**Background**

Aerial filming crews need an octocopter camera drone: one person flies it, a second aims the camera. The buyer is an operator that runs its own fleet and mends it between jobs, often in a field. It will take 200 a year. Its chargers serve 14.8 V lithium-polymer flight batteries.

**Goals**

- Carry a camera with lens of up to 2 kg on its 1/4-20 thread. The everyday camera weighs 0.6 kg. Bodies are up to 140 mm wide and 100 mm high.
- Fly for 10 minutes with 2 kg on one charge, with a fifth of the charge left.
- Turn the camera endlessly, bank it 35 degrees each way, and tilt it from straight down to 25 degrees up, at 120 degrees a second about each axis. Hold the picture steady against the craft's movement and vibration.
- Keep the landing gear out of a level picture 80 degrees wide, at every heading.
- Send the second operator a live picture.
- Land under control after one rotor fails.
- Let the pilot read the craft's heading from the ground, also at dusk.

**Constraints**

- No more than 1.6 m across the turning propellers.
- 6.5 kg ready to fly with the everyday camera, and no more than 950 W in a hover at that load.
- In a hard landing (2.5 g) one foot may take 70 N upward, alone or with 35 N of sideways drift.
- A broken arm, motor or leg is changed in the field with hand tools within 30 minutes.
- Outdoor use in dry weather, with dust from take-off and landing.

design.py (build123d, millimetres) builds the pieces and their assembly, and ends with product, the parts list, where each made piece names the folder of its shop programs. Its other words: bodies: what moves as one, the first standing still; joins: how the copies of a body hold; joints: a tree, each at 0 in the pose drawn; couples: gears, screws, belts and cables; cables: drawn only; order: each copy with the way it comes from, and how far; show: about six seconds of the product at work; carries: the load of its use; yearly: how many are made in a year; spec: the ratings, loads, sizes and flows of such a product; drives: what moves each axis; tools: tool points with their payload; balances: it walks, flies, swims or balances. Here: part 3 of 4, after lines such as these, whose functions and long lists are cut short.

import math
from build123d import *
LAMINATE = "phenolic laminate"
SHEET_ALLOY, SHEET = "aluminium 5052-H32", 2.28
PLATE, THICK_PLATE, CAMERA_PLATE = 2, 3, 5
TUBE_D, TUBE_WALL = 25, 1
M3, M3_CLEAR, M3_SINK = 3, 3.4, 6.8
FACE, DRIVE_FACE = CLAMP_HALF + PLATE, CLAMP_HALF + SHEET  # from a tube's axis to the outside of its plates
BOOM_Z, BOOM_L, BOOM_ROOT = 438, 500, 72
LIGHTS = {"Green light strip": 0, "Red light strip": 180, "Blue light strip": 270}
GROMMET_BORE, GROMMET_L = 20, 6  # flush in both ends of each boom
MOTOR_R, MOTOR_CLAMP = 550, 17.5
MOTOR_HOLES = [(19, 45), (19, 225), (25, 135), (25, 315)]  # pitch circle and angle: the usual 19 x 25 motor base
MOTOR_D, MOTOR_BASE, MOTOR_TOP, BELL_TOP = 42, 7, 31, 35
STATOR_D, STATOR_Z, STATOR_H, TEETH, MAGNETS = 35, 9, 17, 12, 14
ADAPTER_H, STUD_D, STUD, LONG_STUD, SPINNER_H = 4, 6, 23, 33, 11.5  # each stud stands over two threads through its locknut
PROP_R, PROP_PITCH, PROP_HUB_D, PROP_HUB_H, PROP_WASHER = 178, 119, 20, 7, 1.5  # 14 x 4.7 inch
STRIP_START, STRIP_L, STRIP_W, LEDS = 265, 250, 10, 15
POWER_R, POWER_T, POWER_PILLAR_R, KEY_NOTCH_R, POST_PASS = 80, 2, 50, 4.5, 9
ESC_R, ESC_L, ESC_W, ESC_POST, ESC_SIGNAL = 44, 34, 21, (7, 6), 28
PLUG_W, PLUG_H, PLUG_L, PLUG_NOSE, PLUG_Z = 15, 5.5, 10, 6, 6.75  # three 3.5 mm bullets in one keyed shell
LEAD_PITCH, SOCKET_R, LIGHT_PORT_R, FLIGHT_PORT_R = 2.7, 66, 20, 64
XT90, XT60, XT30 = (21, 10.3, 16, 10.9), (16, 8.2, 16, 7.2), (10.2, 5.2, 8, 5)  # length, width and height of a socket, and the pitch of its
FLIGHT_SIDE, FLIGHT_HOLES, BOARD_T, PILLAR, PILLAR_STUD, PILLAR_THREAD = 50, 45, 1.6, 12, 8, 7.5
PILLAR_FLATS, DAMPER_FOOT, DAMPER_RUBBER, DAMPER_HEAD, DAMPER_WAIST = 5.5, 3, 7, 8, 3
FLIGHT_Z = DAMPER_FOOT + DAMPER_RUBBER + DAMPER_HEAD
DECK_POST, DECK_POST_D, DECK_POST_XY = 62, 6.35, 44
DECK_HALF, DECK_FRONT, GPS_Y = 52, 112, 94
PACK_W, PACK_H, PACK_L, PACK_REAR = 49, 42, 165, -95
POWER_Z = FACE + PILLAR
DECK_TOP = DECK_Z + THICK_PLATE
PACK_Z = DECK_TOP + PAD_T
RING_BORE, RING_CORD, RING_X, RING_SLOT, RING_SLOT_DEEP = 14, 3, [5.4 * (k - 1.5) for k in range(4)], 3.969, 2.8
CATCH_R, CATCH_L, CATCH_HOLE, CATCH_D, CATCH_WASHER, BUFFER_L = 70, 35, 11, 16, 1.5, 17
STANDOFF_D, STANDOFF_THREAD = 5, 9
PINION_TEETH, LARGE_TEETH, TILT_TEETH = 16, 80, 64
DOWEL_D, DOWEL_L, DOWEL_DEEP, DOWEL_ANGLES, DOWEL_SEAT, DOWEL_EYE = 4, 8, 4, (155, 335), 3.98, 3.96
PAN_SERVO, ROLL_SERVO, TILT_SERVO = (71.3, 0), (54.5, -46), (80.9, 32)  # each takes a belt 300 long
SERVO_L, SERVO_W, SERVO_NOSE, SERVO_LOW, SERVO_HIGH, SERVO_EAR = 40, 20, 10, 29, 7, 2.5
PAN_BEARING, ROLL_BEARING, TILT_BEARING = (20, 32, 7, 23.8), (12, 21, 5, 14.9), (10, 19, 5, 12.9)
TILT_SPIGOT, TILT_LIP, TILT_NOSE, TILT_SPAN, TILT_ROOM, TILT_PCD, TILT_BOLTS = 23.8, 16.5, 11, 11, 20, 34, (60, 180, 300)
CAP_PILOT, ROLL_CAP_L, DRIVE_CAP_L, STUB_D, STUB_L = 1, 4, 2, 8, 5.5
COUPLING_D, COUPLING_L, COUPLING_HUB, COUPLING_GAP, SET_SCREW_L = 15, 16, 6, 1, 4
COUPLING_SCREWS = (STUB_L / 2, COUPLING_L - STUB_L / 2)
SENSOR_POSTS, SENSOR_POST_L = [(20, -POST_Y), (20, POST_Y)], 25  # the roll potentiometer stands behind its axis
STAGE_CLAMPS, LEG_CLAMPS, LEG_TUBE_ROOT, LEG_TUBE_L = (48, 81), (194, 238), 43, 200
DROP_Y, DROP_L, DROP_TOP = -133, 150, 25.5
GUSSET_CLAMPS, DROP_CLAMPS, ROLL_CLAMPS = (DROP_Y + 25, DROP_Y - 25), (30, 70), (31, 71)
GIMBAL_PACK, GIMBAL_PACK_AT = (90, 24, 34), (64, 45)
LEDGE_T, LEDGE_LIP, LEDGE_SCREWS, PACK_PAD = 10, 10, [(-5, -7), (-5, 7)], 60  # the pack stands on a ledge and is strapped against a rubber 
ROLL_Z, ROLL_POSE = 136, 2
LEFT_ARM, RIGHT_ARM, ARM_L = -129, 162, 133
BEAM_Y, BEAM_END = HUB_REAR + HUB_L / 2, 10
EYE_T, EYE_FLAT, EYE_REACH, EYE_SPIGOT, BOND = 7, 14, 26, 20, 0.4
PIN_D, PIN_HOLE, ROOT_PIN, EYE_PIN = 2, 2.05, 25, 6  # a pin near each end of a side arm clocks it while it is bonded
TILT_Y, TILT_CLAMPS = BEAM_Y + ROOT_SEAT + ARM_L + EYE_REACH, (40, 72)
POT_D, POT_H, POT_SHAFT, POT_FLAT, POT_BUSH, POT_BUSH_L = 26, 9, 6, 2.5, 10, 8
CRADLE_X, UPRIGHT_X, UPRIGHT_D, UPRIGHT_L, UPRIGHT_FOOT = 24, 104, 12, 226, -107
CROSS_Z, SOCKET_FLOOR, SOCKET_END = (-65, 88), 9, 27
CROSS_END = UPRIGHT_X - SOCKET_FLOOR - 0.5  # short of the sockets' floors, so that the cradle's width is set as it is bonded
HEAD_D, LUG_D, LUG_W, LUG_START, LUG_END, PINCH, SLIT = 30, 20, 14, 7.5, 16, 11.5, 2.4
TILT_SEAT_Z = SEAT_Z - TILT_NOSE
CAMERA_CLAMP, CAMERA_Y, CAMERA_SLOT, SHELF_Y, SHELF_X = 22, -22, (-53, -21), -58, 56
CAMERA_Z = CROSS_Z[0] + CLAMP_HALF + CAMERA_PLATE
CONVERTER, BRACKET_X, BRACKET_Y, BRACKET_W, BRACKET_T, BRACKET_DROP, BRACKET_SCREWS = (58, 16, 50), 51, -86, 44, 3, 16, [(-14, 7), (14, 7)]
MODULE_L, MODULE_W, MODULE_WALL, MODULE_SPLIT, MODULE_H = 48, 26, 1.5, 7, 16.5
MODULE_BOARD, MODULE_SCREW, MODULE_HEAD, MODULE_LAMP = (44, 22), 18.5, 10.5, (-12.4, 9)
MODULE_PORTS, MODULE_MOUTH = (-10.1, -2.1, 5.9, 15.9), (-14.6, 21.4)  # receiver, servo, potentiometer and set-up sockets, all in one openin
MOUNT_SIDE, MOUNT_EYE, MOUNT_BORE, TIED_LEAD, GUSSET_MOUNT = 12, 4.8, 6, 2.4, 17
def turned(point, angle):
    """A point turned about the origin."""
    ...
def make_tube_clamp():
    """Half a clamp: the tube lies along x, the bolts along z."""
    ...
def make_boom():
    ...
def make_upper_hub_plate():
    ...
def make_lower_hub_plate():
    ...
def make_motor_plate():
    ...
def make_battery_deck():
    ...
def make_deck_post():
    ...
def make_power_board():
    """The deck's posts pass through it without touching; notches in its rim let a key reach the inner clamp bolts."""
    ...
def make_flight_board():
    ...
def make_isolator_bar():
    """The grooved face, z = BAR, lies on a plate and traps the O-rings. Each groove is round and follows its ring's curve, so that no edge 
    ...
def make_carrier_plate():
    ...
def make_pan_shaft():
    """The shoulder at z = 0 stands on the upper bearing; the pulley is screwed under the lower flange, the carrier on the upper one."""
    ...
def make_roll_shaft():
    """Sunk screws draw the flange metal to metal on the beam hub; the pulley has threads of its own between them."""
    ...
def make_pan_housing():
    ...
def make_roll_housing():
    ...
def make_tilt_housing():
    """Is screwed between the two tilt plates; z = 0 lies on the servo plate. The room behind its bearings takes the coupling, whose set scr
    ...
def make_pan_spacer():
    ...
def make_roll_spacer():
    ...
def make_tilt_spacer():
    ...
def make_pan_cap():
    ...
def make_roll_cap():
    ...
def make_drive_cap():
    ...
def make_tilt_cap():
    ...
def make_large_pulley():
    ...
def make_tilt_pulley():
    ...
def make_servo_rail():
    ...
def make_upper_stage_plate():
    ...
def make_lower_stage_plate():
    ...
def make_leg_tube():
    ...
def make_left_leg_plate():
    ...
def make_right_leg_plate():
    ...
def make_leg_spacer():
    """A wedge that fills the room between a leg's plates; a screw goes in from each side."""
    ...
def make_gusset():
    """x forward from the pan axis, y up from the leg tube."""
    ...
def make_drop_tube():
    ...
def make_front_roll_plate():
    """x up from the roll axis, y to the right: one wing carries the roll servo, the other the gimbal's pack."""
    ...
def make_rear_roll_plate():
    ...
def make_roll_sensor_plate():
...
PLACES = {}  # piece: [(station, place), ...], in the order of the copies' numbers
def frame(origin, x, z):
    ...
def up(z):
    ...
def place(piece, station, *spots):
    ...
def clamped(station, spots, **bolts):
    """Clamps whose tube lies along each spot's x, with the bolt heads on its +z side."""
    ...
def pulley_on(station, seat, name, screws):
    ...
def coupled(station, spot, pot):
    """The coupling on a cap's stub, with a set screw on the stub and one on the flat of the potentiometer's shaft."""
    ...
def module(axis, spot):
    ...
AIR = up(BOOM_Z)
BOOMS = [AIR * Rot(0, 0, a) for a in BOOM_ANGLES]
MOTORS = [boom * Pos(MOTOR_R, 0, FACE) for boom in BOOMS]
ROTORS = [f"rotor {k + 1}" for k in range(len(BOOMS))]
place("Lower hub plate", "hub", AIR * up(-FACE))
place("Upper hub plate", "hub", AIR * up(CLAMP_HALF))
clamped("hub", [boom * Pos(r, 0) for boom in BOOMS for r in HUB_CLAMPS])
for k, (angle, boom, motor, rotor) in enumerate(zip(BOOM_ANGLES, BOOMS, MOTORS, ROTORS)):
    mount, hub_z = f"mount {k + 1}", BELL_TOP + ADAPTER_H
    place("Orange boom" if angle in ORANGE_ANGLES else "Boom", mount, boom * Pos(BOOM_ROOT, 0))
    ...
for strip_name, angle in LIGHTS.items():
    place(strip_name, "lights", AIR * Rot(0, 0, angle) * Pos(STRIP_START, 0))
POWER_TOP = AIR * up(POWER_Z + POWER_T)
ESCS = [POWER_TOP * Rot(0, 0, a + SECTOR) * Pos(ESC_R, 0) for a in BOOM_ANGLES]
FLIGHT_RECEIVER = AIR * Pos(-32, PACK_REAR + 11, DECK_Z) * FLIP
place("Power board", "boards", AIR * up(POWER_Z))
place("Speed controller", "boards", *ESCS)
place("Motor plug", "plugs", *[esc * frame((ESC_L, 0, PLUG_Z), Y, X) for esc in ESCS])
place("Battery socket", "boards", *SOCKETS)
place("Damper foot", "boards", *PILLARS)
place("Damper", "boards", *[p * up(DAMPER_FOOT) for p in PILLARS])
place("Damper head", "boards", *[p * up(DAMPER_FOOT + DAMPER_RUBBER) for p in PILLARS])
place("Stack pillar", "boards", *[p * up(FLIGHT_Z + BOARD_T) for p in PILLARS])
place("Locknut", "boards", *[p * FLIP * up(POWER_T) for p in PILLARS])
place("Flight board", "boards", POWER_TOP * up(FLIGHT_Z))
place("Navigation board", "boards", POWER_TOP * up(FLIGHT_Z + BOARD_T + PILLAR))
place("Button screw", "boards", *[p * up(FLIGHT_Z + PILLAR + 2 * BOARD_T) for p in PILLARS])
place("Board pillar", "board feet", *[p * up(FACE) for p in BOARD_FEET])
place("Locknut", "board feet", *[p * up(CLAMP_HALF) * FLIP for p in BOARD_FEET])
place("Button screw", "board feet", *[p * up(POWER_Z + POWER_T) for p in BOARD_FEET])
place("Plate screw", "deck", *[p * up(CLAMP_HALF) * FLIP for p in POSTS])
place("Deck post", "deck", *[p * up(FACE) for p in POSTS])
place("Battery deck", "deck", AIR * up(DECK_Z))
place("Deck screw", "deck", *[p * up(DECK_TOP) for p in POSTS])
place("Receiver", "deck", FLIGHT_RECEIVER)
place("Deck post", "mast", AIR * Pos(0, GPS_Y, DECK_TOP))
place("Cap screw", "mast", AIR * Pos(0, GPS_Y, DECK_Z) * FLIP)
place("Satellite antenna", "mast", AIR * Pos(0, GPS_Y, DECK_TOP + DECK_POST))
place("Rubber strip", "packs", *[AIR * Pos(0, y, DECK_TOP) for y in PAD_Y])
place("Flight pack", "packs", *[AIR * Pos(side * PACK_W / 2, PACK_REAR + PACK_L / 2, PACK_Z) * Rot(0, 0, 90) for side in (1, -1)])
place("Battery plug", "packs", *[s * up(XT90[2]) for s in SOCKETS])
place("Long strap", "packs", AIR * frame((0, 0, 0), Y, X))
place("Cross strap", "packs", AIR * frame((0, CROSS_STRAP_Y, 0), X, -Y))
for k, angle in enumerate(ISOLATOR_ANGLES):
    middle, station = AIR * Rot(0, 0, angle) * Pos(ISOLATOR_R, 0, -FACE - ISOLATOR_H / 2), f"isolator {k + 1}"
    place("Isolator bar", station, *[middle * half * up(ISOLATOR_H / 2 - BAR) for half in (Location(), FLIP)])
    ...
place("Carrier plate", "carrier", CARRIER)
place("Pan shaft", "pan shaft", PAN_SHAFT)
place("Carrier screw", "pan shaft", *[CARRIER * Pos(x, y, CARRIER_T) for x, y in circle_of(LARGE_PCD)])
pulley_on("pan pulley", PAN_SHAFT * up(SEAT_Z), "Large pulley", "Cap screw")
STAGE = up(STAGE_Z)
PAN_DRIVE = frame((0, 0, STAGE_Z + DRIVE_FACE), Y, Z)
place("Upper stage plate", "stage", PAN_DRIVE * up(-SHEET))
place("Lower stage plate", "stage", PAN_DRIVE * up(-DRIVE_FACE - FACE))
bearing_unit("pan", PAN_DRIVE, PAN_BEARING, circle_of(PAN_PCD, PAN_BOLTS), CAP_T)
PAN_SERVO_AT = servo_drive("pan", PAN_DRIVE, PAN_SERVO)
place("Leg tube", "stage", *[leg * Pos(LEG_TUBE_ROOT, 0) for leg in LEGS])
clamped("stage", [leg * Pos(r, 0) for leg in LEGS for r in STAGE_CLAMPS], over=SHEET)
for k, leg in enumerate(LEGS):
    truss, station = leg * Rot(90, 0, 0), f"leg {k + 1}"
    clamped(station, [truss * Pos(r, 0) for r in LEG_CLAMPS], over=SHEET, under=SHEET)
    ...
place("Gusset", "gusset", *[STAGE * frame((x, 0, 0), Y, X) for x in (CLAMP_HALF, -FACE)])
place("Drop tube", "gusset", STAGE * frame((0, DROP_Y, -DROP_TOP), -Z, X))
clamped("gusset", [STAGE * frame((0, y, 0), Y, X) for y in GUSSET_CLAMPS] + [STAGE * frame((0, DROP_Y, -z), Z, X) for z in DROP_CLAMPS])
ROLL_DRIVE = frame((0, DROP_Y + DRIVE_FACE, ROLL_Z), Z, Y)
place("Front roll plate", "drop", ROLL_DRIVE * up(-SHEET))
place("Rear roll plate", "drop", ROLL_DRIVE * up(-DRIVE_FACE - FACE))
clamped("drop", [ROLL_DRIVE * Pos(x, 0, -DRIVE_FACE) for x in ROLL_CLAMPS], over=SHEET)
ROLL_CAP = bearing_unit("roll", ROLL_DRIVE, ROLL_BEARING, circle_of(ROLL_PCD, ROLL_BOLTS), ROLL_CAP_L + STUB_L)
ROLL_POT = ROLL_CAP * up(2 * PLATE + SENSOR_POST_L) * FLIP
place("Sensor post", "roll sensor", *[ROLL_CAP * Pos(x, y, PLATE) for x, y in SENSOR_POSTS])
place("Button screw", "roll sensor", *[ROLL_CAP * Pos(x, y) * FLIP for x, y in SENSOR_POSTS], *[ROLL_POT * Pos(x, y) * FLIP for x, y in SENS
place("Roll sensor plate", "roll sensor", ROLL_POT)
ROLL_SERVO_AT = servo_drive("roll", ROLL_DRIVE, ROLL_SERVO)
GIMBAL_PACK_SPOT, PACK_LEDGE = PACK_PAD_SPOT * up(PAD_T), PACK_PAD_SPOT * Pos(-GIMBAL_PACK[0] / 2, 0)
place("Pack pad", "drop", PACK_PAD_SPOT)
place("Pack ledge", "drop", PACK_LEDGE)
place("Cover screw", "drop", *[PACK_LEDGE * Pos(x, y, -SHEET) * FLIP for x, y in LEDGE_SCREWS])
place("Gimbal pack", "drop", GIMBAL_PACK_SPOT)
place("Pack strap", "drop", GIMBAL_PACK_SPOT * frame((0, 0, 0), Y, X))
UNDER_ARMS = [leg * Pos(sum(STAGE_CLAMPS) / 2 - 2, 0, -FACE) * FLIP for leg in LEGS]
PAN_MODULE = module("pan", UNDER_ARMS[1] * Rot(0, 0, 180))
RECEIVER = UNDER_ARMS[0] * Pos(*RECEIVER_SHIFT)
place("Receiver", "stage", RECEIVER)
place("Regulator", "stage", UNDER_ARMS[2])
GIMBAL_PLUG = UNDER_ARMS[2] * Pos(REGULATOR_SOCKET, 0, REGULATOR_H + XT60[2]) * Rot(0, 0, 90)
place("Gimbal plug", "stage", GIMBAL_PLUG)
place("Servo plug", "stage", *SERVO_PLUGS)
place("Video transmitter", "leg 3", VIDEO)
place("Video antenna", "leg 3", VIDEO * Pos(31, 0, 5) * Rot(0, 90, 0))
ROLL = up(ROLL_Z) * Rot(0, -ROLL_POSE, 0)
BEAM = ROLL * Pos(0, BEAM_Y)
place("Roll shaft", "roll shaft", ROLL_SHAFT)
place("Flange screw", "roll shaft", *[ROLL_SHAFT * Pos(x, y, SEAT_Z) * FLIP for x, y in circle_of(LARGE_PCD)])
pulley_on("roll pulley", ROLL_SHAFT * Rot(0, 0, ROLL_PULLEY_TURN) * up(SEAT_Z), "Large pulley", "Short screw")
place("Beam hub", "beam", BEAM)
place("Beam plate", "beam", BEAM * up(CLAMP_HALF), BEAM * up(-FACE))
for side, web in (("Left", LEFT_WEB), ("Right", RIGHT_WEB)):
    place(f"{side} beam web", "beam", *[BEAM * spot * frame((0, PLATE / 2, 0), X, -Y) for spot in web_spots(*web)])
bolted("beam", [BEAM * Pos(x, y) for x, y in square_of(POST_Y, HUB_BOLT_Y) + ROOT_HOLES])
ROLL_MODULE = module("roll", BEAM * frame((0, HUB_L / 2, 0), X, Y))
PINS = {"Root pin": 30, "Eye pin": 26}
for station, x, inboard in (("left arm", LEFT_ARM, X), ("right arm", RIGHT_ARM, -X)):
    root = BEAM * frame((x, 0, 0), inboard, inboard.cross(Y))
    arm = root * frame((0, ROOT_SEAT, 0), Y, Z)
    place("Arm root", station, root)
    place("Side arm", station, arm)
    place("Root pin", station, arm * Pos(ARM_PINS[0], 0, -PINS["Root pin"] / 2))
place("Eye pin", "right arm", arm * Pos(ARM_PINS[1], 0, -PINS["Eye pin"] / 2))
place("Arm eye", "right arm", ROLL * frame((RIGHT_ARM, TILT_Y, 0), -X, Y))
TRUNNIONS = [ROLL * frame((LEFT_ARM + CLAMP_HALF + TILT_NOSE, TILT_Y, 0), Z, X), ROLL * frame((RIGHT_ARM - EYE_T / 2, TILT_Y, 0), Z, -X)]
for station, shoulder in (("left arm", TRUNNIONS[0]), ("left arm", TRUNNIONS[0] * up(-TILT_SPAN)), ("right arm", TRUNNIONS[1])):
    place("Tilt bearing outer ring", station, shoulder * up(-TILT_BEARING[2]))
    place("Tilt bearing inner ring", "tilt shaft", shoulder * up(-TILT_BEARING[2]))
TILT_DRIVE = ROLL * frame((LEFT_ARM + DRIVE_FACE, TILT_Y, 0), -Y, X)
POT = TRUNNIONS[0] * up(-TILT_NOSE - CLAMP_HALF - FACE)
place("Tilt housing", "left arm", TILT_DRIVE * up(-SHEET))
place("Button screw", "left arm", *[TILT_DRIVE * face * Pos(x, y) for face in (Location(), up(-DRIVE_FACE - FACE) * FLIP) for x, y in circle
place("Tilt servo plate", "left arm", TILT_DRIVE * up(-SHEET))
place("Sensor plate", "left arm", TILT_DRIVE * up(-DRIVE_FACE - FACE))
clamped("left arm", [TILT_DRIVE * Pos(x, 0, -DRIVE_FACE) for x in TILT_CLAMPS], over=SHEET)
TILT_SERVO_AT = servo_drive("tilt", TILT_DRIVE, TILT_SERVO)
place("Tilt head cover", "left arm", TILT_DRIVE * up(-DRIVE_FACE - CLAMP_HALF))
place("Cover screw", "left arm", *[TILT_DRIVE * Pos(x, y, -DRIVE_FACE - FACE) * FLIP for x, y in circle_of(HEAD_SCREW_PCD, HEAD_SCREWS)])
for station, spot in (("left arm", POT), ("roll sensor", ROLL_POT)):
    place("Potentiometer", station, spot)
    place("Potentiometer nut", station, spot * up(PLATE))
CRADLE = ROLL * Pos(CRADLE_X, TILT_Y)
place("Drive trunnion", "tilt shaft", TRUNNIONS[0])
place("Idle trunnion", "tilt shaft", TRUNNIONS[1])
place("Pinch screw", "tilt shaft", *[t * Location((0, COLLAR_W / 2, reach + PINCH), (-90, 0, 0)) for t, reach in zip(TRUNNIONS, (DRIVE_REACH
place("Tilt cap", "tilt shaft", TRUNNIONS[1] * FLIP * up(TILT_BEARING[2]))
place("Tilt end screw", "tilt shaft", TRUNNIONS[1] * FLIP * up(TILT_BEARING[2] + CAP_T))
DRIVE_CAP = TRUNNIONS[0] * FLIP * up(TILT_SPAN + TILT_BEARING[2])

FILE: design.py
place("Tilt spacer", "tilt shaft", TRUNNIONS[0] * up(-TILT_SPAN))
place("Drive cap", "tilt shaft", DRIVE_CAP)
place("Drive end screw", "tilt shaft", DRIVE_CAP * up(DRIVE_CAP_L + STUB_L))
coupled("tilt shaft", DRIVE_CAP * up(DRIVE_CAP_L), POT)
coupled("roll shaft", ROLL_CAP * up(ROLL_CAP_L), ROLL_POT)
pulley_on("tilt pulley", TRUNNIONS[0] * up(TILT_SEAT_Z), "Tilt pulley", "Pulley screw")
CORNERS = [CRADLE * Pos(0, 0, z) * Rot(0, 0, a) * Pos(-UPRIGHT_X, 0) for z in CROSS_Z for a in (0, 180)]
place("Upright", "cradle", *[CRADLE * frame((x, 0, UPRIGHT_FOOT), Z, X) for x in (-UPRIGHT_X, UPRIGHT_X)])
place("Cross tube", "cradle", *[CRADLE * Pos(-CROSS_END, 0, z) for z in CROSS_Z])
place("Cradle corner", "cradle", *CORNERS)
place("Post screw", "cradle", *[c * Location((-PINCH, -LUG_W / 2, 0), (90, 0, 0)) for c in CORNERS])
place("Locknut", "cradle", *[c * Location((-PINCH, LUG_W / 2, 0), (-90, 0, 0)) for c in CORNERS])
clamped("camera", [CRADLE * Pos(x, 0, CROSS_Z[0]) for x in (-CAMERA_CLAMP, CAMERA_CLAMP)], bolt="Camera plate bolt", over=CAMERA_PLATE, under=0)
place("Camera plate", "camera", CRADLE * up(CAMERA_Z - CAMERA_PLATE))
place("Camera", "camera", CRADLE * Pos(0, CAMERA_Y, CAMERA_Z))
place("Camera screw", "camera", CRADLE * Pos(0, CAMERA_Y, CAMERA_Z - CAMERA_PLATE) * FLIP)
BRACKET = CRADLE * Pos(BRACKET_X, BRACKET_Y, CAMERA_Z - CAMERA_PLATE)
CONVERTER_AT = BRACKET * Pos(0, -BRACKET_T - CONVERTER[1] / 2, -BRACKET_DROP)
place("Converter bracket", "converter", BRACKET)
place("Bracket screw", "converter", *[BRACKET * Pos(x, y, CAMERA_PLATE) for x, y in BRACKET_SCREWS])
place("Locknut", "converter", *[BRACKET * Pos(x, y, -BRACKET_T) * FLIP for x, y in BRACKET_SCREWS])
place("Video converter", "converter", CONVERTER_AT)
TILT_MODULE = module("tilt", CRADLE * Pos(SHELF_X, SHELF_Y, CAMERA_Z - CAMERA_PLATE) * FLIP)

# Tie mounts: each place's x is the way of the leads. Those on the trunnions lie on the tilt axis, so tilting pulls no lead
MOUNTS = {  # name: station, the copy that it sticks on, place
    "right gusset": ("gusset", "Gusset-1", STAGE * frame((FACE, DROP_Y + GUSSET_MOUNT, -sum(DROP_CLAMPS) / 2), -Z, X)),
    "left gusset": ("gusset", "Gusset-2", STAGE * frame((-FACE, DROP_Y + GUSSET_MOUNT, -sum(DROP_CLAMPS) / 2), Z, -X)),
    "beam middle": ("beam", "Beam plate-1", BEAM * frame((0, 4, FACE), Y, Z)),
    "power gusset": ("gusset", "Gusset-2", STAGE * frame((-FACE, DROP_Y + GUSSET_MOUNT - 4, -20), -Z, -X)),
    "beam power": ("beam", "Beam plate-1", BEAM * frame((-MOUNT_SIDE - 1, 4, FACE), Y, Z)),
    "beam right": ("beam", "Beam plate-1", BEAM * frame((100, 0, FACE), X, Z)),
    "beam left": ("beam", "Beam plate-2", BEAM * frame((-72, 0, -FACE), -X, -Z)),
    "drive trunnion": ("cradle", "Drive trunnion-1", CRADLE * frame((LUG_END - UPRIGHT_X, 0, 0), (0, -1, 2), X)),
    "idle trunnion": ("cradle", "Idle trunnion-1", CRADLE * frame((UPRIGHT_X - LUG_END, 0, 0), -Y, -X)),
    "converter": ("converter", "Video converter-1", CONVERTER_AT * Pos(16, 0, CONVERTER[2])),
}
for station, _, spot in MOUNTS.values():
    place("Tie mount", station, spot)
ARM_TIE = ROLL * frame((RIGHT_ARM, TILT_Y - EYE_REACH - 12, 0), (2, 0, -1), Y)
place("Cable tie", "right arm", ARM_TIE)


def copies(piece, shape):
    return [spot * shape for _, spot in PLACES[piece]]


def at(station, *pieces):
    """The names of the copies at a station; "mount" takes in "mount 1", "mount 2" and so on."""
    here = lambda s: s == station or s.rstrip("0123456789") == station + " "
    return [f"{piece}-{n}" for piece in pieces or PLACES for n, (s, _) in enumerate(PLACES[piece], 1) if here(s)]


def spot_of(name):
    piece, _, number = name.rpartition("-")
    return PLACES[piece][int(number) - 1][1]


def point(spot, *xyz):
    return [round(v, 3) for v in (spot * Pos(*xyz)).position]


def heading(spot, way):
    return [round(v, 4) for v in ((spot * Pos(*way)).position - spot.position).normalized()]


if __name__ == "__main__":
    assembly = Compound(children=[
        *copies("Lower hub plate", make_lower_hub_plate()),  # Lower hub plate
        *copies("Upper hub plate", make_upper_hub_plate()),  # Upper hub plate
        *copies("Tube clamp", make_tube_clamp()),  # Tube clamp
        *copies("Boom", make_boom()),  # Boom
        *copies("Orange boom", make_boom()),  # Orange boom
        *copies("Boom grommet", sleeve(GROMMET_BORE, TUBE_D - 2 * TUBE_WALL + 0.4, GROMMET_L)),  # Boom grommet
        *copies("Motor plate", make_motor_plate()),  # Motor plate
        *copies("Motor base", make_motor_base()),  # Motor base
        *copies("Motor stator", make_motor_stator()),  # Motor stator
        *copies("Motor bearing", make_motor_bearing()),  # Motor bearing
        *copies("Motor bell", make_motor_bell()),  # Motor bell
        *copies("Motor circlip", make_circlip()),  # Motor circlip
        *copies("Prop adapter", prop_adapter(STUD)),  # Prop adapter
        *copies("Long prop adapter", prop_adapter(LONG_STUD)),  # Long prop adapter
        *copies("Right propeller", propeller(1)),  # Right propeller
        *copies("Left propeller", propeller(-1)),  # Left propeller
        *copies("Prop washer", sleeve(6.2, 22, PROP_WASHER)),  # Prop washer
        *copies("Spinner nut", make_spinner_nut()),  # Spinner nut
        *copies("Green light strip", make_light_strip()),  # Green light strip
        *copies("Red light strip", make_light_strip()),  # Red light strip
        *copies("Blue light strip", make_light_strip()),  # Blue light strip
        *copies("Power board", make_power_board()),  # Power board
        *copies("Speed controller", make_speed_controller()),  # Speed controller
        *copies("Motor plug", make_motor_plug()),  # Motor plug
        *copies("Battery socket", make_battery_socket()),  # Battery socket

        *copies("Battery plug", xt_plug(XT90)),  # Battery plug
        *copies("Flight board", make_flight_board()),  # Flight board
        *copies("Navigation board", make_navigation_board()),  # Navigation board
        *copies("Board pillar", pillar(PILLAR)),  # Board pillar
        *copies("Stack pillar", pillar(PILLAR)),  # Stack pillar
        *copies("Damper foot", pillar(DAMPER_FOOT, deep=0)),  # Damper foot
        *copies("Damper", make_damper()),  # Damper
        *copies("Damper head", pillar(DAMPER_HEAD, stud=0)),  # Damper head
        *copies("Deck post", make_deck_post()),  # Deck post
        *copies("Battery deck", make_battery_deck()),  # Battery deck
        *copies("Receiver", case(32, 19, 10)),  # Receiver
        *copies("Satellite antenna", make_satellite_antenna()),  # Satellite antenna
        *copies("Rubber strip", rubber_strip(2 * PACK_W - 2)),  # Rubber strip
        *copies("Flight pack", make_flight_pack()),  # Flight pack
        *copies("Long strap", make_long_strap()),  # Long strap
        *copies("Cross strap", make_cross_strap()),  # Cross strap
        *copies("Isolator bar", make_isolator_bar()),  # Isolator bar
        *copies("O-ring", make_o_ring()),  # O-ring
        *copies("Catch post", standoff(CATCH_L)),  # Catch post
        *copies("Buffer", sleeve(STANDOFF_D - 0.2, CATCH_D, BUFFER_L)),  # Buffer
        *copies("Catch washer", sleeve(3.2, CATCH_D, CATCH_WASHER)),  # Catch washer
        *copies("Carrier plate", make_carrier_plate()),  # Carrier plate
        *copies("Pan shaft", make_pan_shaft()),  # Pan shaft
        *copies("Large pulley", make_large_pulley()),  # Large pulley
        *copies("Pulley dowel", dowel(DOWEL_L, DOWEL_D)),  # Pulley dowel
        *copies("Pan housing", make_pan_housing()),  # Pan housing
        *copies("Pan bearing outer ring", outer_ring(PAN_BEARING)),  # Pan bearing outer ring
        *copies("Pan bearing inner ring", inner_ring(PAN_BEARING)),  # Pan bearing inner ring
        *copies("Pan spacer", make_pan_spacer()),  # Pan spacer
        *copies("Pan cap", make_pan_cap()),  # Pan cap
        *copies("Upper stage plate", make_upper_stage_plate()),  # Upper stage plate
        *copies("Lower stage plate", make_lower_stage_plate()),  # Lower stage plate
        *copies("Leg tube", make_leg_tube()),  # Leg tube
        *copies("Left leg plate", make_left_leg_plate()),  # Left leg plate
        *copies("Right leg plate", make_right_leg_plate()),  # Right leg plate
        *copies("Leg spacer", make_leg_spacer()),  # Leg spacer
        *copies("Gusset", make_gusset()),  # Gusset
        *copies("Drop tube", make_drop_tube()),  # Drop tube
        *copies("Front roll plate", make_front_roll_plate()),  # Front roll plate
        *copies("Rear roll plate", make_rear_roll_plate()),  # Rear roll plate
        *copies("Roll housing", make_roll_housing()),  # Roll housing
        *copies("Roll bearing outer ring", outer_ring(ROLL_BEARING)),  # Roll bearing outer ring
        *copies("Roll bearing inner ring", inner_ring(ROLL_BEARING)),  # Roll bearing inner ring
        *copies("Roll spacer", make_roll_spacer()),  # Roll spacer
        *copies("Roll cap", make_roll_cap()),  # Roll cap
        *copies("Sensor post", standoff(SENSOR_POST_L)),  # Sensor post
        *copies("Roll sensor plate", make_roll_sensor_plate()),  # Roll sensor plate
        *copies("Roll shaft", make_roll_shaft()),  # Roll shaft
        *copies("Beam hub", make_beam_hub()),  # Beam hub
        *copies("Beam plate", make_beam_plate()),  # Beam plate
        *copies("Left beam web", make_left_beam_web()),  # Left beam web
        *copies("Right beam web", make_right_beam_web()),  # Right beam web
        *copies("Side arm", make_side_arm()),  # Side arm
        *copies("Arm root", make_arm_root()),  # Arm root
        *copies("Arm eye", make_arm_eye()),  # Arm eye
        *copies("Root pin", dowel(PINS["Root pin"])),  # Root pin
        *copies("Eye pin", dowel(PINS["Eye pin"])),  # Eye pin
        *copies("Tilt bearing outer ring", outer_ring(TILT_BEARING)),  # Tilt bearing outer ring
        *copies("Tilt bearing inner ring", inner_ring(TILT_BEARING)),  # Tilt bearing inner ring
        *copies("Tilt servo plate", make_tilt_servo_plate()),  # Tilt servo plate
        *copies("Tilt housing", make_tilt_housing()),  # Tilt housing
        *copies("Tilt spacer", make_tilt_spacer()),  # Tilt spacer
        *copies("Drive cap", make_drive_cap()),  # Drive cap
        *copies("Coupling", make_coupling()),  # Coupling
        *copies("Sensor plate", make_sensor_plate()),  # Sensor plate
        *copies("Tilt head cover", make_tilt_head_cover()),  # Tilt head cover
        *copies("Potentiometer", make_potentiometer()),  # Potentiometer
        *copies("Potentiometer shaft", make_potentiometer_shaft()),  # Potentiometer shaft
        *copies("Potentiometer nut", nut(POT_BUSH, 16, 5)),  # Potentiometer nut
        *copies("Drive trunnion", make_drive_trunnion()),  # Drive trunnion
        *copies("Idle trunnion", make_idle_trunnion()),  # Idle trunnion
        *copies("Tilt pulley", make_tilt_pulley()),  # Tilt pulley
        *copies("Tilt cap", make_tilt_cap()),  # Tilt cap
        *copies("Upright", make_upright()),  # Upright
        *copies("Cross tube", make_cross_tube()),  # Cross tube
        *copies("Cradle corner", make_cradle_corner()),  # Cradle corner
        *copies("Camera plate", make_camera_plate()),  # Camera plate
        *copies("Camera", make_camera()),  # Camera
        *copies("Camera screw", make_camera_screw()),  # Camera screw
        *copies("Servo case", make_servo_case()),  # Servo case
        *copies("Servo output", make_servo_output()),  # Servo output
        *copies("Servo pulley", make_servo_pulley()),  # Servo pulley
        *copies("Servo rail", make_servo_rail()),  # Servo rail
        *copies("Belt", belt(LARGE_TEETH, PAN_SERVO)),  # Belt
        *copies("Tilt belt", belt(TILT_TEETH, TILT_SERVO)),  # Tilt belt
        *copies("Module base", make_module_base()),  # Module base
        *copies("Stabiliser board", make_stabiliser_board()),  # Stabiliser board
        *copies("Module cover", make_module_cover()),  # Module cover
        *copies("Gimbal pack", pack(*GIMBAL_PACK)),  # Gimbal pack
        *copies("Pack pad", rubber_strip(PACK_PAD)),  # Pack pad
        *copies("Pack ledge", make_pack_ledge()),  # Pack ledge
        *copies("Pack strap", make_pack_strap()),  # Pack strap
        *copies("Regulator", make_regulator()),  # Regulator
        *copies("Gimbal plug", xt_plug(XT60)),  # Gimbal plug
        *copies("Servo plug", xt_plug(XT30)),  # Servo plug
        *copies("Tie mount", make_tie_mount()),  # Tie mount
        *copies("Cable tie", make_cable_tie()),  # Cable tie
        *copies("Converter bracket", make_converter_bracket()),  # Converter bracket
        *copies("Video converter", make_video_converter()),  # Video converter
        *copies("Video transmitter", make_video_transmitter()),  # Video transmitter
        *copies("Video antenna", make_video_antenna()),  # Video antenna
        *copies("Clamp bolt", cap_screw(3, 40)),  # Clamp bolt
        *copies("Camera plate bolt", sunk_screw(40)),  # Camera plate bolt
        *copies("Locknut", nut(M3, 5.5, 2.4, 1.6)),  # Locknut
        *copies("Short screw", button_screw(3, 6)),  # Short screw
        *copies("Button screw", button_screw(3, 8)),  # Button screw
        *copies("Cap screw", cap_screw(3, 8)),  # Cap screw
        *copies("Plate screw", cap_screw(3, 10)),  # Plate screw
        *copies("Carrier screw", cap_screw(3, 12)),  # Carrier screw
        *copies("Bracket screw", sunk_screw(16)),  # Bracket screw
        *copies("Pulley screw", button_screw(3, 10)),  # Pulley screw
        *copies("Foot screw", button_screw(3, 12)),  # Foot screw
        *copies("Pinch screw", cap_screw(3, 16)),  # Pinch screw
        *copies("Flange screw", sunk_screw(12)),  # Flange screw
        *copies("Post screw", cap_screw(3, 20)),  # Post screw
        *copies("Deck screw", sunk_screw(10)),  # Deck screw
        *copies("Module screw", tapping_screw(2.2, 9.5)),  # Module screw
        *copies("Cover screw", tapping_screw(2.9, 9.5)),  # Cover screw
        *copies("Set screw", make_set_screw()),  # Set screw
        *copies("Pan end screw", button_screw(6, 12)),  # Pan end screw
        *copies("Roll end screw", sunk_screw(16)),  # Roll end screw
        *copies("Drive end screw", sunk_screw(16)),  # Drive end screw
        *copies("Tilt end screw", button_screw(4, 10)),  # Tilt end screw
    ])


# ---------------------------------------------------------------- pieces

CARBON, NYLON, BLACK, BRIGHT = "#1c1d21 plastic", "#17171a plastic", "#1a1a1d anodised aluminium", "aluminium"
ALLOY, SHAFT_ALLOY = "aluminium 6061-T6", "aluminium 7075-T6"
MOTOR = "brushless outrunner motor 3517, 650 rpm/V, 14.8 V, 20 A continuous, 450 W peak"
SERVO = "digital servo, endless, 6 V, 5 A at stall, 1.2 N m, 0.08 s per 60 deg"
POTENTIOMETER = "endless precision potentiometer 5 kohm"
PACK_CONNECTOR = "XT90 connector 90 A, 120 A peak"
DAMPER = "waisted silicone damper 5.5 x 18, M3 male and female, 20 Shore A, 0.8 N/mm"


def made(material, finish, *pieces):
    return {piece: {"folder": piece.lower().replace(" ", "_"), "material": material, "finish": finish} for piece in pieces}


def bought(name, finish, material, grams, **more):
    return {"bought": name, "finish": finish, "material": material, "grams": grams, **more}


def thread(male, d, pitch, start, end):
    return {"male": male, "d": d, "pitch": pitch, "from": list(start), "to": list(end)}


def carbon_tube(length, finish=CARBON, more=""):
    """Roll-wrapped tube in a length that is sold from stock; it weighs 0.113 g a mm."""
    return bought(f"carbon fibre tube 25 x 23 x {length}{more}", finish, "carbon fibre laminate", round(0.113 * length))


def standoff_of(length):
    ends = [thread(False, 3, 0.5, (0, 0, z), (0, 0, z + way * STANDOFF_THREAD)) for z, way in ((0, 1), (length, -1))]
    return bought(f"round aluminium standoff M3 x {length}, knurled, female at both ends", BLACK, ALLOY, round(0.045 * length, 1), threads=ends)


def pillar_thread(height):
    return thread(False, 3, 0.5, (0, 0, height), (0, 0, height - PILLAR_THREAD))


PILLAR_STUD_THREAD = thread(True, 3, 0.5, (0, 0, 0), (0, 0, -PILLAR_STUD))
PIECES = {
    **made(LAMINATE, CARBON, "Lower hub plate", "Upper hub plate", "Motor plate", "Battery deck", "Carrier plate", "Lower stage plate", "Gusset", "Rear roll plate", "Roll sensor plate",
           "Beam plate", "Left beam web", "Right beam web", "Sensor plate", "Camera plate", "Side arm", "Upright", "Cross tube"),
    **made(SHEET_ALLOY, BLACK, "Left leg plate", "Right leg plate", "Upper stage plate", "Front roll plate", "Tilt servo plate"),
    "Boom": carbon_tube(BOOM_L),
    "Orange boom": carbon_tube(BOOM_L, "#f2431c plastic", ", orange"),
    "Leg tube": carbon_tube(LEG_TUBE_L),
    "Drop tube": carbon_tube(DROP_L),
    **made("PA6-GF30", NYLON, "Tube clamp"),
    **made("PA12", NYLON, "Cradle corner", "Arm root", "Leg spacer", "Pack ledge", "Converter bracket", "Tilt head cover", "Module base", "Module cover"),
    **made("acetal (POM)", NYLON, "Large pulley", "Tilt pulley"),
    **made(SHAFT_ALLOY, "#3a3a3e anodised aluminium", "Pan shaft", "Roll shaft", "Drive trunnion", "Idle trunnion"),
    **made(ALLOY, "#222226 anodised aluminium", "Isolator bar", "Pan housing", "Roll housing", "Tilt housing", "Beam hub", "Servo rail", "Arm eye"),
    **made(ALLOY, BRIGHT, "Deck post", "Pan spacer", "Roll spacer", "Tilt spacer", "Pan cap", "Roll cap", "Drive cap", "Tilt cap"),
    **made("FR4", "#15301c plastic", "Power board", "Flight board", "Stabiliser board"),
    "Motor base": bought(MOTOR, BLACK, ALLOY, 17, threads=[thread(False, 3, 0.5, (*turned((d / 2, 0), a), 0), (*turned((d / 2, 0), a), 5)) for d, a in MOTOR_HOLES]),
    "Motor stator": bought(MOTOR, "copper", "copper", 62),
    "Motor bearing": bought(MOTOR, "steel", "bearing steel 100Cr6", 1),
    "Motor bell": bought(MOTOR, "#34343c paint", "mild steel S235", 47),
    "Motor circlip": bought(MOTOR, "blackened steel", "spring steel", 0.1),
    "Prop adapter": bought(MOTOR, BRIGHT, ALLOY, 5, threads=[thread(True, STUD_D, 1, (0, 0, ADAPTER_H + 5), (0, 0, ADAPTER_H + STUD))]),
    "Long prop adapter": bought(MOTOR, BRIGHT, ALLOY, 6, threads=[thread(True, STUD_D, 1, (0, 0, ADAPTER_H + 5), (0, 0, ADAPTER_H + LONG_STUD))]),
    "Right propeller": bought("carbon propeller 14 x 4.7, right hand", "#2a2b30 plastic", "PA6-GF30", 22),
    "Left propeller": bought("carbon propeller 14 x 4.7, left hand", "#2a2b30 plastic", "PA6-GF30", 22),
    "Prop washer": bought("propeller washer 6 x 22", BRIGHT, ALLOY, 1.4),
    "Spinner nut": bought("spinner locknut M6 with nylon insert", BLACK, ALLOY, 5, threads=[thread(False, STUD_D, 1, (0, 0, 0), (0, 0, SPINNER_H))]),
    **{name: bought(f"self-adhesive LED strip 12 V 1.2 W, 15 LEDs, {name.split()[0].lower()}", f"{colour} plastic", "silicone", 6)
       for name, colour in zip(LIGHTS, ("#10e060", "#ff1c24", "#2038ff"))},
    "Speed controller": bought("brushless speed controller 14.8 V, current limit 35 A, pulse input, keyed socket for the motor", "#30343a paint", "FR4", 14),
    "Motor plug": bought("keyed three-pole plug with 3.5 mm bullets, 40 A", NYLON, "PA6", 2.5),
    "Battery socket": bought(PACK_CONNECTOR, "#e0b010 plastic", "PA6", 7),
    "Battery plug": bought(PACK_CONNECTOR, "#e0b010 plastic", "PA6", 7),
    "Navigation board": bought("navigation board with compass, 5 V 0.5 W", "#15301c paint", "FR4", 16),
    "Gimbal plug": bought("XT60 connector 60 A", "#e0b010 plastic", "PA6", 4),
    "Servo plug": bought("XT30 connector 15 A", "#e0b010 plastic", "PA6", 1),
    "Board pillar": bought("stainless steel pillar M3 x 12, male and female", "steel", "stainless steel 303", 2.5, threads=[PILLAR_STUD_THREAD, pillar_thread(PILLAR)]),
    "Stack pillar": bought("aluminium pillar M3 x 12, male and female", BLACK, ALLOY, 0.9, threads=[PILLAR_STUD_THREAD, pillar_thread(PILLAR)]),
    "Damper foot": bought(DAMPER, "steel", "stainless steel 303", 1, threads=[PILLAR_STUD_THREAD]),
    "Damper": bought(DAMPER, "#3a6ab0 rubber", "silicone", 0.1),
    "Damper head": bought(DAMPER, "steel", "stainless steel 303", 1.2, threads=[pillar_thread(DAMPER_HEAD)]),
    "Catch post": standoff_of(CATCH_L),
    "Sensor post": standoff_of(SENSOR_POST_L),
    "Catch washer": bought("aluminium washer 3.2 x 16 x 1.5", BLACK, ALLOY, 0.8),
    "Buffer": bought("rubber bush 5 x 16 x 17", "black rubber", "rubber", 3.4),
    "Receiver": bought("radio receiver 2.4 GHz with a servo power bus, 4.5 to 6 V 0.5 W", "#24262b plastic", "ABS", 10),
    "Satellite antenna": bought("GPS receiver with patch antenna, 5 V 0.3 W", NYLON, "ABS", 20, threads=[thread(True, 3, 0.5, (0, 0, 0), (0, 0, -6))]),
    "Flight pack": bought("lithium-polymer battery 4S 14.8 V 9000 mAh 25C with balance lead", "#2b2c33 plastic", "PET", 720),
    "Gimbal pack": bought("lithium-polymer battery 2S 7.4 V 2200 mAh 25C with balance lead", "#33344a plastic", "PET", 125),
    "Rubber strip": bought("self-adhesive rubber strip 15 x 2, 96 long", "black rubber", "rubber", 3),
    "Long strap": bought("hook-and-loop strap 20 x 500", "black fabric", "fabric", 8),
    "Cross strap": bought("hook-and-loop strap 20 x 350", "black fabric", "fabric", 6),
    "Pack strap": bought("hook-and-loop strap 20 x 200", "black fabric", "fabric", 3.5),
    "Pack pad": bought("self-adhesive rubber strip 15 x 2, 60 long", "black rubber", "rubber", 2),
    "O-ring": {"bought": f"ORING {RING_BORE}x{RING_CORD}", "finish": "#8c2a22 rubber", "material": "silicone"},
    # All bearings are ordered with shields, suffix ZZ
    **{f"{axis} bearing {side} ring": {"bought": f"BEARING {number}"} for axis, number in (("Pan", 6804), ("Roll", 6801), ("Tilt", 6800)) for side in ("outer", "inner")},
    "Servo case": bought(SERVO, "#202126 plastic", "PA6-GF30", 58),
    "Servo output": bought(SERVO, "steel", "steel C45", 2, threads=[thread(False, 3, 0.5, (0, 0, SPLINE_Z + SPLINE_L), (0, 0, SPLINE_Z + SPLINE_L - 7))]),
    "Servo pulley": bought("timing pulley 3 mm GT, 16 teeth, 9 wide, for a 25-tooth servo spline", BRIGHT, ALLOY, 5),
    "Belt": bought("toothed belt GT3 300-3MGT-9", "black rubber", "rubber", 6),
    "Tilt belt": bought("toothed belt GT3 300-3MGT-9", "black rubber", "rubber", 6),
    "Potentiometer": bought(POTENTIOMETER, "#1b3f8f plastic", "PBT-GF30", 12, threads=[thread(True, POT_BUSH, 0.75, (0, 0, 0), (0, 0, POT_BUSH_L))]),
    "Potentiometer shaft": bought(POTENTIOMETER, "steel", "stainless steel 304", 4),
    "Coupling": bought("Oldham coupling 15 x 16, bores 8 and 6, for 0.8 mm of offset", BRIGHT, ALLOY, 5,
                       threads=[thread(False, 3, 0.5, (COUPLING_D / 2, 0, z), (bore / 2, 0, z)) for bore, z in zip((STUB_D, POT_SHAFT), COUPLING_SCREWS)]),
    "Potentiometer nut": {"bought": "ISO4035 M10x0.75"},
    "Regulator": bought("twin step-down regulator 7.4 V to 6 V 20 A and 6 V 3 A, with XT60 inlet, three XT30 outlets fused 7.5 A, and low-voltage cut-out", "#24262b plastic", "ABS", 36),
    "Tie mount": bought("self-adhesive tie mount 12 x 12 with its cable tie", NYLON, "PA6", 0.5),
    "Cable tie": bought("cable tie 2.5 x 100", NYLON, "PA6", 0.2),
    "Boom grommet": bought("rubber bush 20 x 23 x 6", "black rubber", "rubber", 0.8),
    "Video converter": bought("HDMI to video converter 6 V 1.5 W", "#383a44 plastic", "ABS", 35),
    "Video transmitter": bought("video transmitter 5.8 GHz 6 V 3 W", "#383a44 paint", ALLOY, 18, threads=[thread(True, SMA, 0.706, (24, 0, 5), (31, 0, 5))]),
    "Video antenna": bought("cloverleaf antenna 5.8 GHz", "#eeeeea plastic", "ABS", 11, threads=[thread(False, SMA, 0.706, (0, 0, -5), (0, 0, 0))]),
    "Camera": bought("mirrorless camera with lens", "#141416 plastic", "PC", 600, threads=[thread(False, 6.35, 1.27, (0, 0, 0), (0, 0, 7))]),
    "Camera screw": bought("camera screw 1/4-20 x 10", "steel", "stainless steel 304", 9, threads=[thread(True, 6.35, 1.27, (0, 0, 0), (0, 0, -10))]),
    **{piece: {"bought": size} for piece, size in {
        "Clamp bolt": "ISO4762 M3x40", "Camera plate bolt": "ISO10642 M3x40", "Locknut": "ISO10511 M3", "Short screw": "ISO7380 M3x6",
        "Button screw": "ISO7380 M3x8", "Cap screw": "ISO4762 M3x8", "Pulley screw": "ISO7380 M3x10", "Foot screw": "ISO7380 M3x12", "Pinch screw": "ISO4762 M3x16", "Flange screw": "ISO10642 M3x12",
        "Post screw": "ISO4762 M3x20", "Deck screw": "ISO10642 M3x10", "Module screw": "TAPPING 2.2x9.5", "Cover screw": "TAPPING 2.9x9.5", "Set screw": "ISO4026 M3x4",
        "Pan end screw": "ISO7380 M6x12", "Roll end screw": "ISO10642 M3x16", "Drive end screw": "ISO10642 M3x16", "Pulley dowel": f"ISO2338 {DOWEL_D}x{DOWEL_L}", "Tilt end screw": "ISO7380 M4x10",
        "Plate screw": "ISO4762 M3x10", "Carrier screw": "ISO4762 M3x12", "Bracket screw": "ISO10642 M3x16", **{pin: f"ISO2338 {PIN_D}x{length}" for pin, length in PINS.items()}}.items()},
}

# ---------------------------------------------------------------- bodies and joins

STATIONS = {
    "airframe": ["hub", "mount", "lights", "boards", "board feet", "plugs", "deck", "mast", "packs", "isolator", "catch", "carrier", "pan shaft", "pan pulley"],
    **{rotor: [rotor] for rotor in ROTORS},
    "pan stage": ["stage", "pan housing", "pan servo", "pan module", "leg", "gusset", "drop", "roll housing", "roll servo", "roll sensor"],
    "roll frame": ["roll shaft", "roll pulley", "beam", "roll module", "left arm", "right arm", "tilt servo"],
    "cradle": ["tilt shaft", "tilt pulley", "cradle", "camera", "converter", "tilt module"],
    **{f"{axis} pinion": [f"{axis} pinion"] for axis in ("pan", "roll", "tilt")},
}


def pairs(first, second, how):
    """Joins the copies of two lists; each copy of the shorter list takes an even share of the longer."""
    count = max(len(first), len(second))
    return [[first[k * len(first) // count], second[k * len(second) // count], how] for k in range(count)]


JOINS = [
    *[[at("hub", "Tube clamp")[4 * k], *at(f"mount {k + 1}", "Boom", "Orange boom"), "clamp"] for k in range(len(BOOMS))],
    *pairs(at("stage", "Tube clamp")[::4], at("stage", "Leg tube"), "clamp"),
    [at("left arm", "Tube clamp")[0], "Side arm-1", "clamp"],
    [at("gusset", "Tube clamp")[4], "Drop tube-1", "clamp"],
    [at("camera", "Tube clamp")[0], "Cross tube-1", "clamp"],
    *[[f"{name}-1", at(f"mount {angle // 45 + 1}", "Boom")[0], "glue"] for name, angle in LIGHTS.items()],
    *pairs(at("boards", "Speed controller", "Battery socket"), ["Power board-1"], "solder"),
    *[[grommet, *at(f"mount {k}", "Boom", "Orange boom"), "press"] for k in range(1, len(BOOMS) + 1) for grommet in at(f"mount {k}", "Boom grommet")],
    # The plugs hold by their sprung pins
    *pairs(at("packs", "Battery plug"), at("boards", "Battery socket"), "press"),
    *pairs(at("stage", "Gimbal plug", "Servo plug"), ["Regulator-1"], "press"),
    *pairs(at("plugs"), at("boards", "Speed controller"), "press"),
    *pairs(at("catch", "Buffer"), at("catch", "Catch post"), "press"),
    # The straps close by hook and loop, the cable tie by its ratchet
    ["Cable tie-1", "Side arm-2", "tie"],
    *pairs(at("packs", "Long strap", "Cross strap"), ["Battery deck-1"], "tie"),
    *[[strap_name, cells, "tie"] for strap_name in at("packs", "Long strap", "Cross strap") for cells in at("packs", "Flight pack")],
    *pairs(["Pack strap-1"], ["Gimbal pack-1", "Front roll plate-1"], "tie"),
    # The outer rings have retaining compound as well as their light press
    *[[f"{axis} bearing outer ring-{n}", f"{axis} housing-1", "press"] for axis in ("Pan", "Roll") for n in (1, 2)],
    *pairs(at("left arm", "Tilt bearing outer ring"), ["Tilt housing-1"], "press"),
    *pairs(at("right arm", "Tilt bearing outer ring"), ["Arm eye-1"], "press"),
    *[[pin, piece, "press"] for axis, shaft in (("pan", "Pan shaft-1"), ("roll", "Roll shaft-1"), ("tilt", "Drive trunnion-1"))
      for pin in at(f"{axis} pulley", "Pulley dowel") for piece in (shaft, *at(f"{axis} pulley", "Large pulley", "Tilt pulley"))],
    *[[piece, plate, "glue"] for piece in at("beam", "Left beam web", "Right beam web") + ["Arm root-1", "Arm root-2"] for plate in at("beam", "Beam plate")],
    *[[piece, *at(arm, "Side arm"), "glue"] for arm in ("left arm", "right arm") for piece in at(arm, "Arm eye", "Arm root", *PINS)],
    *pairs(["Drive trunnion-1", "Idle trunnion-1"], at("cradle", "Upright"), "clamp"),
    *pairs(at("cradle", "Cradle corner"), 2 * at("cradle", "Upright"), "clamp"),
    *pairs(at("cradle", "Cradle corner"), at("cradle", "Cross tube"), "glue"),
    # Modules, radios, rubber strips and tie mounts stick on tape and can be peeled off
    *[[f"Tie mount-{n}", under, "glue"] for n, (_, under, _) in enumerate(MOUNTS.values(), 1)],
    *pairs(["Receiver-1", *at("packs", "Rubber strip")], ["Battery deck-1"], "glue"),
    *pairs(["Module base-1", "Receiver-2", "Regulator-1"], ["Lower stage plate-1"], "glue"),
    ["Module base-2", "Beam hub-1", "glue"],
    ["Module base-3", "Camera plate-1", "glue"],
    ["Video converter-1", "Converter bracket-1", "glue"],
    ["Pack pad-1", "Front roll plate-1", "glue"],
    ["Video transmitter-1", "Right leg plate-3", "glue"],
]

# ---------------------------------------------------------------- axes

GIMBAL = {  # axis: carrying body, moved body, the drive's place, the servo's place, large pulley, its teeth, belt, range (pan is endless)
    "pan": ("airframe", "pan stage", PAN_DRIVE, PAN_SERVO_AT, "Large pulley-1", LARGE_TEETH, "Belt-1", {}),
    "roll": ("pan stage", "roll frame", ROLL_DRIVE, ROLL_SERVO_AT, "Large pulley-2", LARGE_TEETH, "Belt-2", {"range": [ROLL_POSE - 40, ROLL_POSE + 40]}),
    "tilt": ("roll frame", "cradle", TILT_DRIVE, TILT_SERVO_AT, "Tilt pulley-1", TILT_TEETH, "Tilt belt-1", {"range": [-90, 30]}),
}
SERVO_RATED, SERVO_PEAK, SERVO_SPEED, BELT_EFFICIENCY = 0.4, 1.2, 750, 0.9
# At the controllers' limit a propeller takes 0.5 N m at 6500 rpm and lifts 23 N, for 445 W from the packs: the eight lift twice the craft with its leads and a 2 kg camera.
# That load takes 0.24 N m, 17.4 A, in a hover and 18.5 A at 20 degrees of lean; with one rotor out the busiest take about 25 A, for the time of a landing
MOTOR_KV, IDLE_AMPS, RATED_AMPS, LIMIT_AMPS, ROTOR_RPM = 650, 1, 20, 35, 6500
ROTOR_RATED, ROTOR_PEAK = (round((amps - IDLE_AMPS) * 60 / (math.tau * MOTOR_KV), 2) for amps in (RATED_AMPS, LIMIT_AMPS))


def hinge(name, on, moves, spot, **more):
    return {"name": name, "type": "hinge", "on": on, "moves": moves, "at": point(spot, 0, 0, 0), "axis": heading(spot, (0, 0, 1)), **more}


JOINTS = [hinge(rotor, "airframe", rotor, motor * up(STATOR_Z)) for rotor, motor in zip(ROTORS, MOTORS)]
DRIVES = [{"joint": rotor, "by": [f"Motor stator-{n}", f"Motor bell-{n}"], "rated": ROTOR_RATED, "peak": ROTOR_PEAK, "speed": 6 * ROTOR_RPM} for n, rotor in enumerate(ROTORS, 1)]
COUPLES = []
for n, (axis, (on, moves, drive, servo, wheel, teeth, band, travel)) in enumerate(GIMBAL.items(), 1):
    ratio = teeth / PINION_TEETH
    JOINTS.append(hinge(axis, on, moves, drive * up(-DRIVE_FACE), **travel))
    JOINTS.append(hinge(f"{axis} pinion", moves if axis == "pan" else on, f"{axis} pinion", servo))
    COUPLES.append({"follows": f"{axis} pinion", "drive": axis, "between": [f"Servo pulley-{n}", wheel], "belt": band})
    DRIVES.append({"joint": axis, "by": [f"Servo case-{n}", f"Servo output-{n}"], "rated": round(SERVO_RATED * ratio * BELT_EFFICIENCY, 1),
                   "peak": round(SERVO_PEAK * ratio * BELT_EFFICIENCY, 1), "speed": SERVO_SPEED / ratio})

# ---------------------------------------------------------------- cables
# Rail 14.8 V: two flight packs in parallel, 55 to 80 A hovering and 240 A peak, by 10 AWG leads and two XT90 plugs to the power board.
#   Motors 1 to 8: a 40 A fuse and a speed controller each, which takes 30 A from the rail at its 35 A motor limit; three 16 AWG leads from a keyed plug through the boom.
#   Behind a 1.1 A fuse of its own: the flight board, by an eleven-core lead; its 5 V feed the navigation board, GPS and flight receiver.
#   That lead has one pulse line for each controller, behind a series resistor, so that a failed controller stops no other and no sensor.
#   Behind a 0.2 A fuse each: the light strips, 12 V 0.1 A, by a dropping resistor and a two-core lead through the boom.
#   The flight packs have no cut-out, which would drop the craft: the flight board measures them and flashes the strips when they run low.
# Rail 7.4 V: gimbal pack, 16 A peak, by 16 AWG leads and an XT60 plug to the twin regulator.
# Servo rail 6 V, 20 A: pan, roll and tilt servos, 5 A each at a stall, each by a 7.5 A fuse, an XT30 plug and a 20 AWG pair of its own; the longest, to tilt, drops 0.2 V.
# Control rail 6 V, 3 A, from the regulator's second converter, so that no stall reaches it: gimbal receiver, stabiliser modules and video link, 1 A together.
#   Each module is fed by a three-core lead from that receiver, and sends its servo only the pulse, by a two-core lead.
#   Its fourth socket takes a serial adapter, with which direction, zero and gain are set while the axis runs.
#   Roll and tilt potentiometers: a three-core lead each to its module, which keeps the axis within its range. Pan is endless and is steered by rate.
#   Camera: HDMI lead to the converter, whose lead to the transmitter also feeds it.
# There are no brakes and no stop button: the radio disarms the motors, and the plugs isolate the craft. No wire crosses the pan joint.
# Signal leads end in JST PH plugs, the potentiometers' 28 AWG leads in Molex PicoBlade plugs, and the packs have balance leads; these are not drawn
CABLES = []
BLACK_LEAD, RED_LEAD, BROWN_LEAD, WHITE_LEAD = ("black rubber",), ("#a01818 rubber",), ("#3a1c18 rubber",), ("#d8c8c8 rubber",)
PAIR, SERVO_LEAD, VIDEO_LEAD = BLACK_LEAD + RED_LEAD, BLACK_LEAD + RED_LEAD + BROWN_LEAD, RED_LEAD + 2 * WHITE_LEAD
FLOOR, PIN_PITCH = Location(), 2
PULSE_LEAD, SERVO_POWER, POWER_Y = BLACK_LEAD + BROWN_LEAD, 3.6, 5
FEED_PORT, SERVO_PORT, SENSOR_PORT, SETUP_PORT = range(len(MODULE_PORTS))


def on(body, spot, *stops):
    """Points of a cable on one body, each as (x, y, z, way) in the frame of a place; a plug there lies flat in that frame."""
    across = lambda way: Z.cross(way) if Z.cross(way).length else Y
    return [(body, Vector(point(spot, x, y, z)), Vector(heading(spot, way)), Vector(heading(spot, across(Vector(way))))) for x, y, z, way in stops]


def cable(d, cores, *runs):
    """A lead of overall diameter d. Its cores, given by their colours, run as a bundle and spread to their pins at both ends."""
    core_d = d if len(cores) == 1 else round(d / (1 + 1 / math.sin(math.pi / len(cores))), 1)
    stops = [stop for run in runs for stop in run]
    for n, finish in enumerate(cores):
        last, pin, through = stops[0][2], (n - (len(cores) - 1) / 2) * max(PIN_PITCH, 2 * core_d), []
        side = -stops[0][3].rotate(Axis((0, 0, 0), last), 360 * n / len(cores)) * (d - core_d) / 2
        for k, (body, spot, way, across) in enumerate(stops):
            side, last = side - (last + way) * side.dot(way) / (1 + last.dot(way)), way
            shift = side if 0 < k < len(stops) - 1 else across * pin
            through.append([body, [round(v, 2) for v in spot + shift], list(way)])
        CABLES.append({"d": core_d, "finish": finish, "through": through})


def port(body, spot, n, way):
    """A module's socket, left (-1) or entered (1) by a cable."""
    return on(body, spot, (MODULE_PORTS[n], -MODULE_BOARD[1] / 2, MODULE_SPLIT + BOARD_T + 1.2, Y * way))


def tied(body, mount, y=0, z=0, way=1):
    """A lead's place in the eye of a tie mount."""
    return on(body, MOUNTS[mount][2], (0, y, MOUNT_EYE + z, X * way))


BOOM_TIP, LEAD_LOOP = BOOM_ROOT + BOOM_L, 23  # the motor leads loop down through the hub's windows and turn into the booms
for boom, esc in zip(BOOMS, ESCS):
    for y in (-LEAD_PITCH, 0, LEAD_PITCH):
        rim = ESC_L + PLUG_L + LEAD_LOOP
        cable(2.5, BLACK_LEAD, on("airframe", esc, (ESC_L + PLUG_L, y, PLUG_Z, X), (rim - 10, y, PLUG_Z + 1, X), (rim, y, -3, -Z), (rim, y, -20, -Z), (rim - 11, y, -POWER_Z - POWER_T, -X), (26, y, -POWER_Z - POWER_T, -X)),
              on("airframe", boom, (BOOM_ROOT - 19 - y, 12, 0, -Y), (BOOM_ROOT - 7, -y, 0, X), (BOOM_TIP + 6, -y, 0, X), (BOOM_TIP + 16.5, -y, 10.5, Z), (BOOM_TIP + 6, -y, FACE + 4, -X), (MOTOR_R + MOTOR_D / 2, -y, FACE + 4, -X)))
for angle in LIGHTS.values():
    cable(1.8, 2 * BLACK_LEAD, on("airframe", AIR * Rot(0, 0, angle), (LIGHT_PORT_R, 0, POWER_Z, -Z), (BOOM_ROOT - 20, 0, -5, X), (BOOM_TIP, 0, -5, X), (BOOM_TIP + 6, 0, -11, -Z), (BOOM_TIP, 0, -17, -X),
                              (STRIP_START + STRIP_L + 13, 0, -17, -X), (STRIP_START + STRIP_L, 0, -13.3, -X)))
for side in (1, -1):
    for core, pole in ((RED_LEAD, 1), (BLACK_LEAD, -1)):
        z, front = PACK_Z + PACK_H / 2 + 4 * pole, PACK_REAR + PACK_L
        cable(5, core, on("airframe", AIR, (side * (SOCKET_R + XT90[3] / 2 * pole), 0, POWER_Z + POWER_T + 1.75 * XT90[2], Z), (side * (SOCKET_R + 2 * pole), 45, z - 3, Y), (side * 62, front + 10, z, Y),
                            (side * 44, front + 28, z, X * -side), (side * 26, front + 10, z, -Y), (side * 26, front, z, -Y)))
FLIGHT_TOP, NAVIGATION_TOP = FLIGHT_Z + BOARD_T + 1.2, FLIGHT_Z + PILLAR + 2 * BOARD_T + 2
cable(4.5, RED_LEAD + BLACK_LEAD + 9 * BROWN_LEAD, on("airframe", POWER_TOP * Pos(0, FLIGHT_PORT_R) * Rot(0, 0, -90), (0, 0, 0, Z), (18, 0, FLIGHT_TOP + 6, X)),
      on("airframe", POWER_TOP * Pos(0, 24, FLIGHT_TOP) * Rot(0, 180, 0), (0, 0, 0, -Y)))
cable(2.4, PAIR + 4 * BROWN_LEAD, on("airframe", POWER_TOP, (0, -24, FLIGHT_TOP, -Y), (0, -35, (FLIGHT_TOP + NAVIGATION_TOP) / 2, Z), (0, -24, NAVIGATION_TOP, Y)))
cable(2, SERVO_LEAD, on("airframe", POWER_TOP, (-24, 0, FLIGHT_TOP, -X), (-37, -18, FLIGHT_TOP + 7, (0, -1, 0.4))), on("airframe", AIR, (-30, -50, 66, (0, -1, 0.35))), on("airframe", FLIGHT_RECEIVER, (0, -9.5, 6, Y)))
cable(2, 4 * BLACK_LEAD, on("airframe", POWER_TOP, (0, 24, NAVIGATION_TOP, Y)), on("airframe", AIR, (0, DECK_FRONT - 14, 66, Y), (0, DECK_FRONT + 5, DECK_TOP + 2, Z), (0, GPS_Y + 11, DECK_TOP + DECK_POST, Z)))

cable(1, BLACK_LEAD, on("airframe", FLIGHT_RECEIVER, (-16, 0, 5, -X)), on("airframe", AIR, (-112, -58, 54, (-1, 0.5, -0.35)), (-158, -28, 30, (-1, 0.7, -0.7))))  # whip antenna

REGULATOR = UNDER_ARMS[2]
for core, pole in ((RED_LEAD, 1), (BLACK_LEAD, -1)):
    cable(2.5, core, on("pan stage", GIMBAL_PACK_SPOT, (GIMBAL_PACK[0] / 2, 2 * pole, 17, X)), on("pan stage", FLOOR, (42 - 2 * pole, -118, 262, (-0.3, 1, 0)), (22, -78 - 3 * pole, 262 - 2 * pole, (-1, 0.2, 0))),
          on("pan stage", GIMBAL_PLUG, (pole * XT60[3] / 2, 0, 0.75 * XT60[2], -Z)))
cable(2.8, PAIR, on("pan stage", REGULATOR, (-REGULATOR_L / 2, -4, 4.5, -X)), on("pan stage", FLOOR, (25, -12, 309, (0.3, 1, 0))), on("pan stage", RECEIVER, (-16, 0, 5, X)))
cable(1, BLACK_LEAD, on("pan stage", RECEIVER, (16, 4, 7, X)), on("pan stage", FLOOR, (130, 25, 318, (1, -0.4, 0.3)), (207, 0, 380, (1, -0.2, 1))))  # whip antenna
cable(2.4, SERVO_LEAD, on("pan stage", RECEIVER, (-16, -6, 5, -X)), on("pan stage", FLOOR, (14, 26, 314, (-1, 0.1, 0)), (-16, 38, 310, (-1, 0.7, -0.3)), (-42, 60, 305, (-1, 0.2, 0.2))), port("pan stage", PAN_MODULE, FEED_PORT, 1))
cable(2.4, PULSE_LEAD, port("pan stage", PAN_MODULE, SERVO_PORT, -1), on("pan stage", PAN_SERVO_AT, (0, SERVO_W / 2, 5 - SERVO_LOW, -Y)))
# From the gussets to the beam's middle, next to the roll axis, the leads bow out sideways, for the whole roll at either end of the beam's slide
GUSSET_Y, SPREAD, BOW_X, POWER_BOW_X, BOW_Z = DROP_Y + GUSSET_MOUNT, 1.25, 44, 62, 226
roll_feed, tilt_feed = ([
    *on("pan stage", RECEIVER, (pin, 9.5, 6, Y)), *on("pan stage", FLOOR, (44 + 2 * side, -64, 314, (-0.3, -1, 0.1)), (29, GUSSET_Y + 4 + 2 * side, 307 - side, (-0.4, -0.6, -1))), *tied("pan stage", "right gusset", SPREAD * side),
    *on("pan stage", FLOOR, (27, GUSSET_Y + 9 + side, 268 + side, (0.3, 0.8, -1)), (BOW_X + SPREAD * side, BEAM_Y + 6, BOW_Z, (-0.2, 0, -1))), *tied("roll frame", "beam middle", -SPREAD * side, SPREAD),
] for pin, side in ((-8, -1), (2, 1)))
to_roll_servo, to_roll_potentiometer = ([
    *port("roll frame", ROLL_MODULE, n, -1), *tied("roll frame", "beam middle", -SPREAD * side, -SPREAD, -1),
    *on("pan stage", FLOOR, (SPREAD * side - BOW_X, BEAM_Y + 3, BOW_Z, (-0.2, 0, 1)), (-27, GUSSET_Y + 9 + side, 268 + side, (0.3, -0.8, 1))), *tied("pan stage", "left gusset", SPREAD * side),
    *on("pan stage", FLOOR, (-30, GUSSET_Y - 14, 310 + 1.5 * side, -Y)),
] for n, side in ((SERVO_PORT, -1), (SENSOR_PORT, 1)))
cable(2.4, SERVO_LEAD, roll_feed, port("roll frame", ROLL_MODULE, FEED_PORT, 1))
cable(2.4, PULSE_LEAD, to_roll_servo, on("pan stage", FLOOR, (-36, GUSSET_Y - 29, 286, -Z)), on("pan stage", ROLL_SERVO_AT, (SERVO_L - SERVO_NOSE, 0, 5 - SERVO_LOW, -X)))
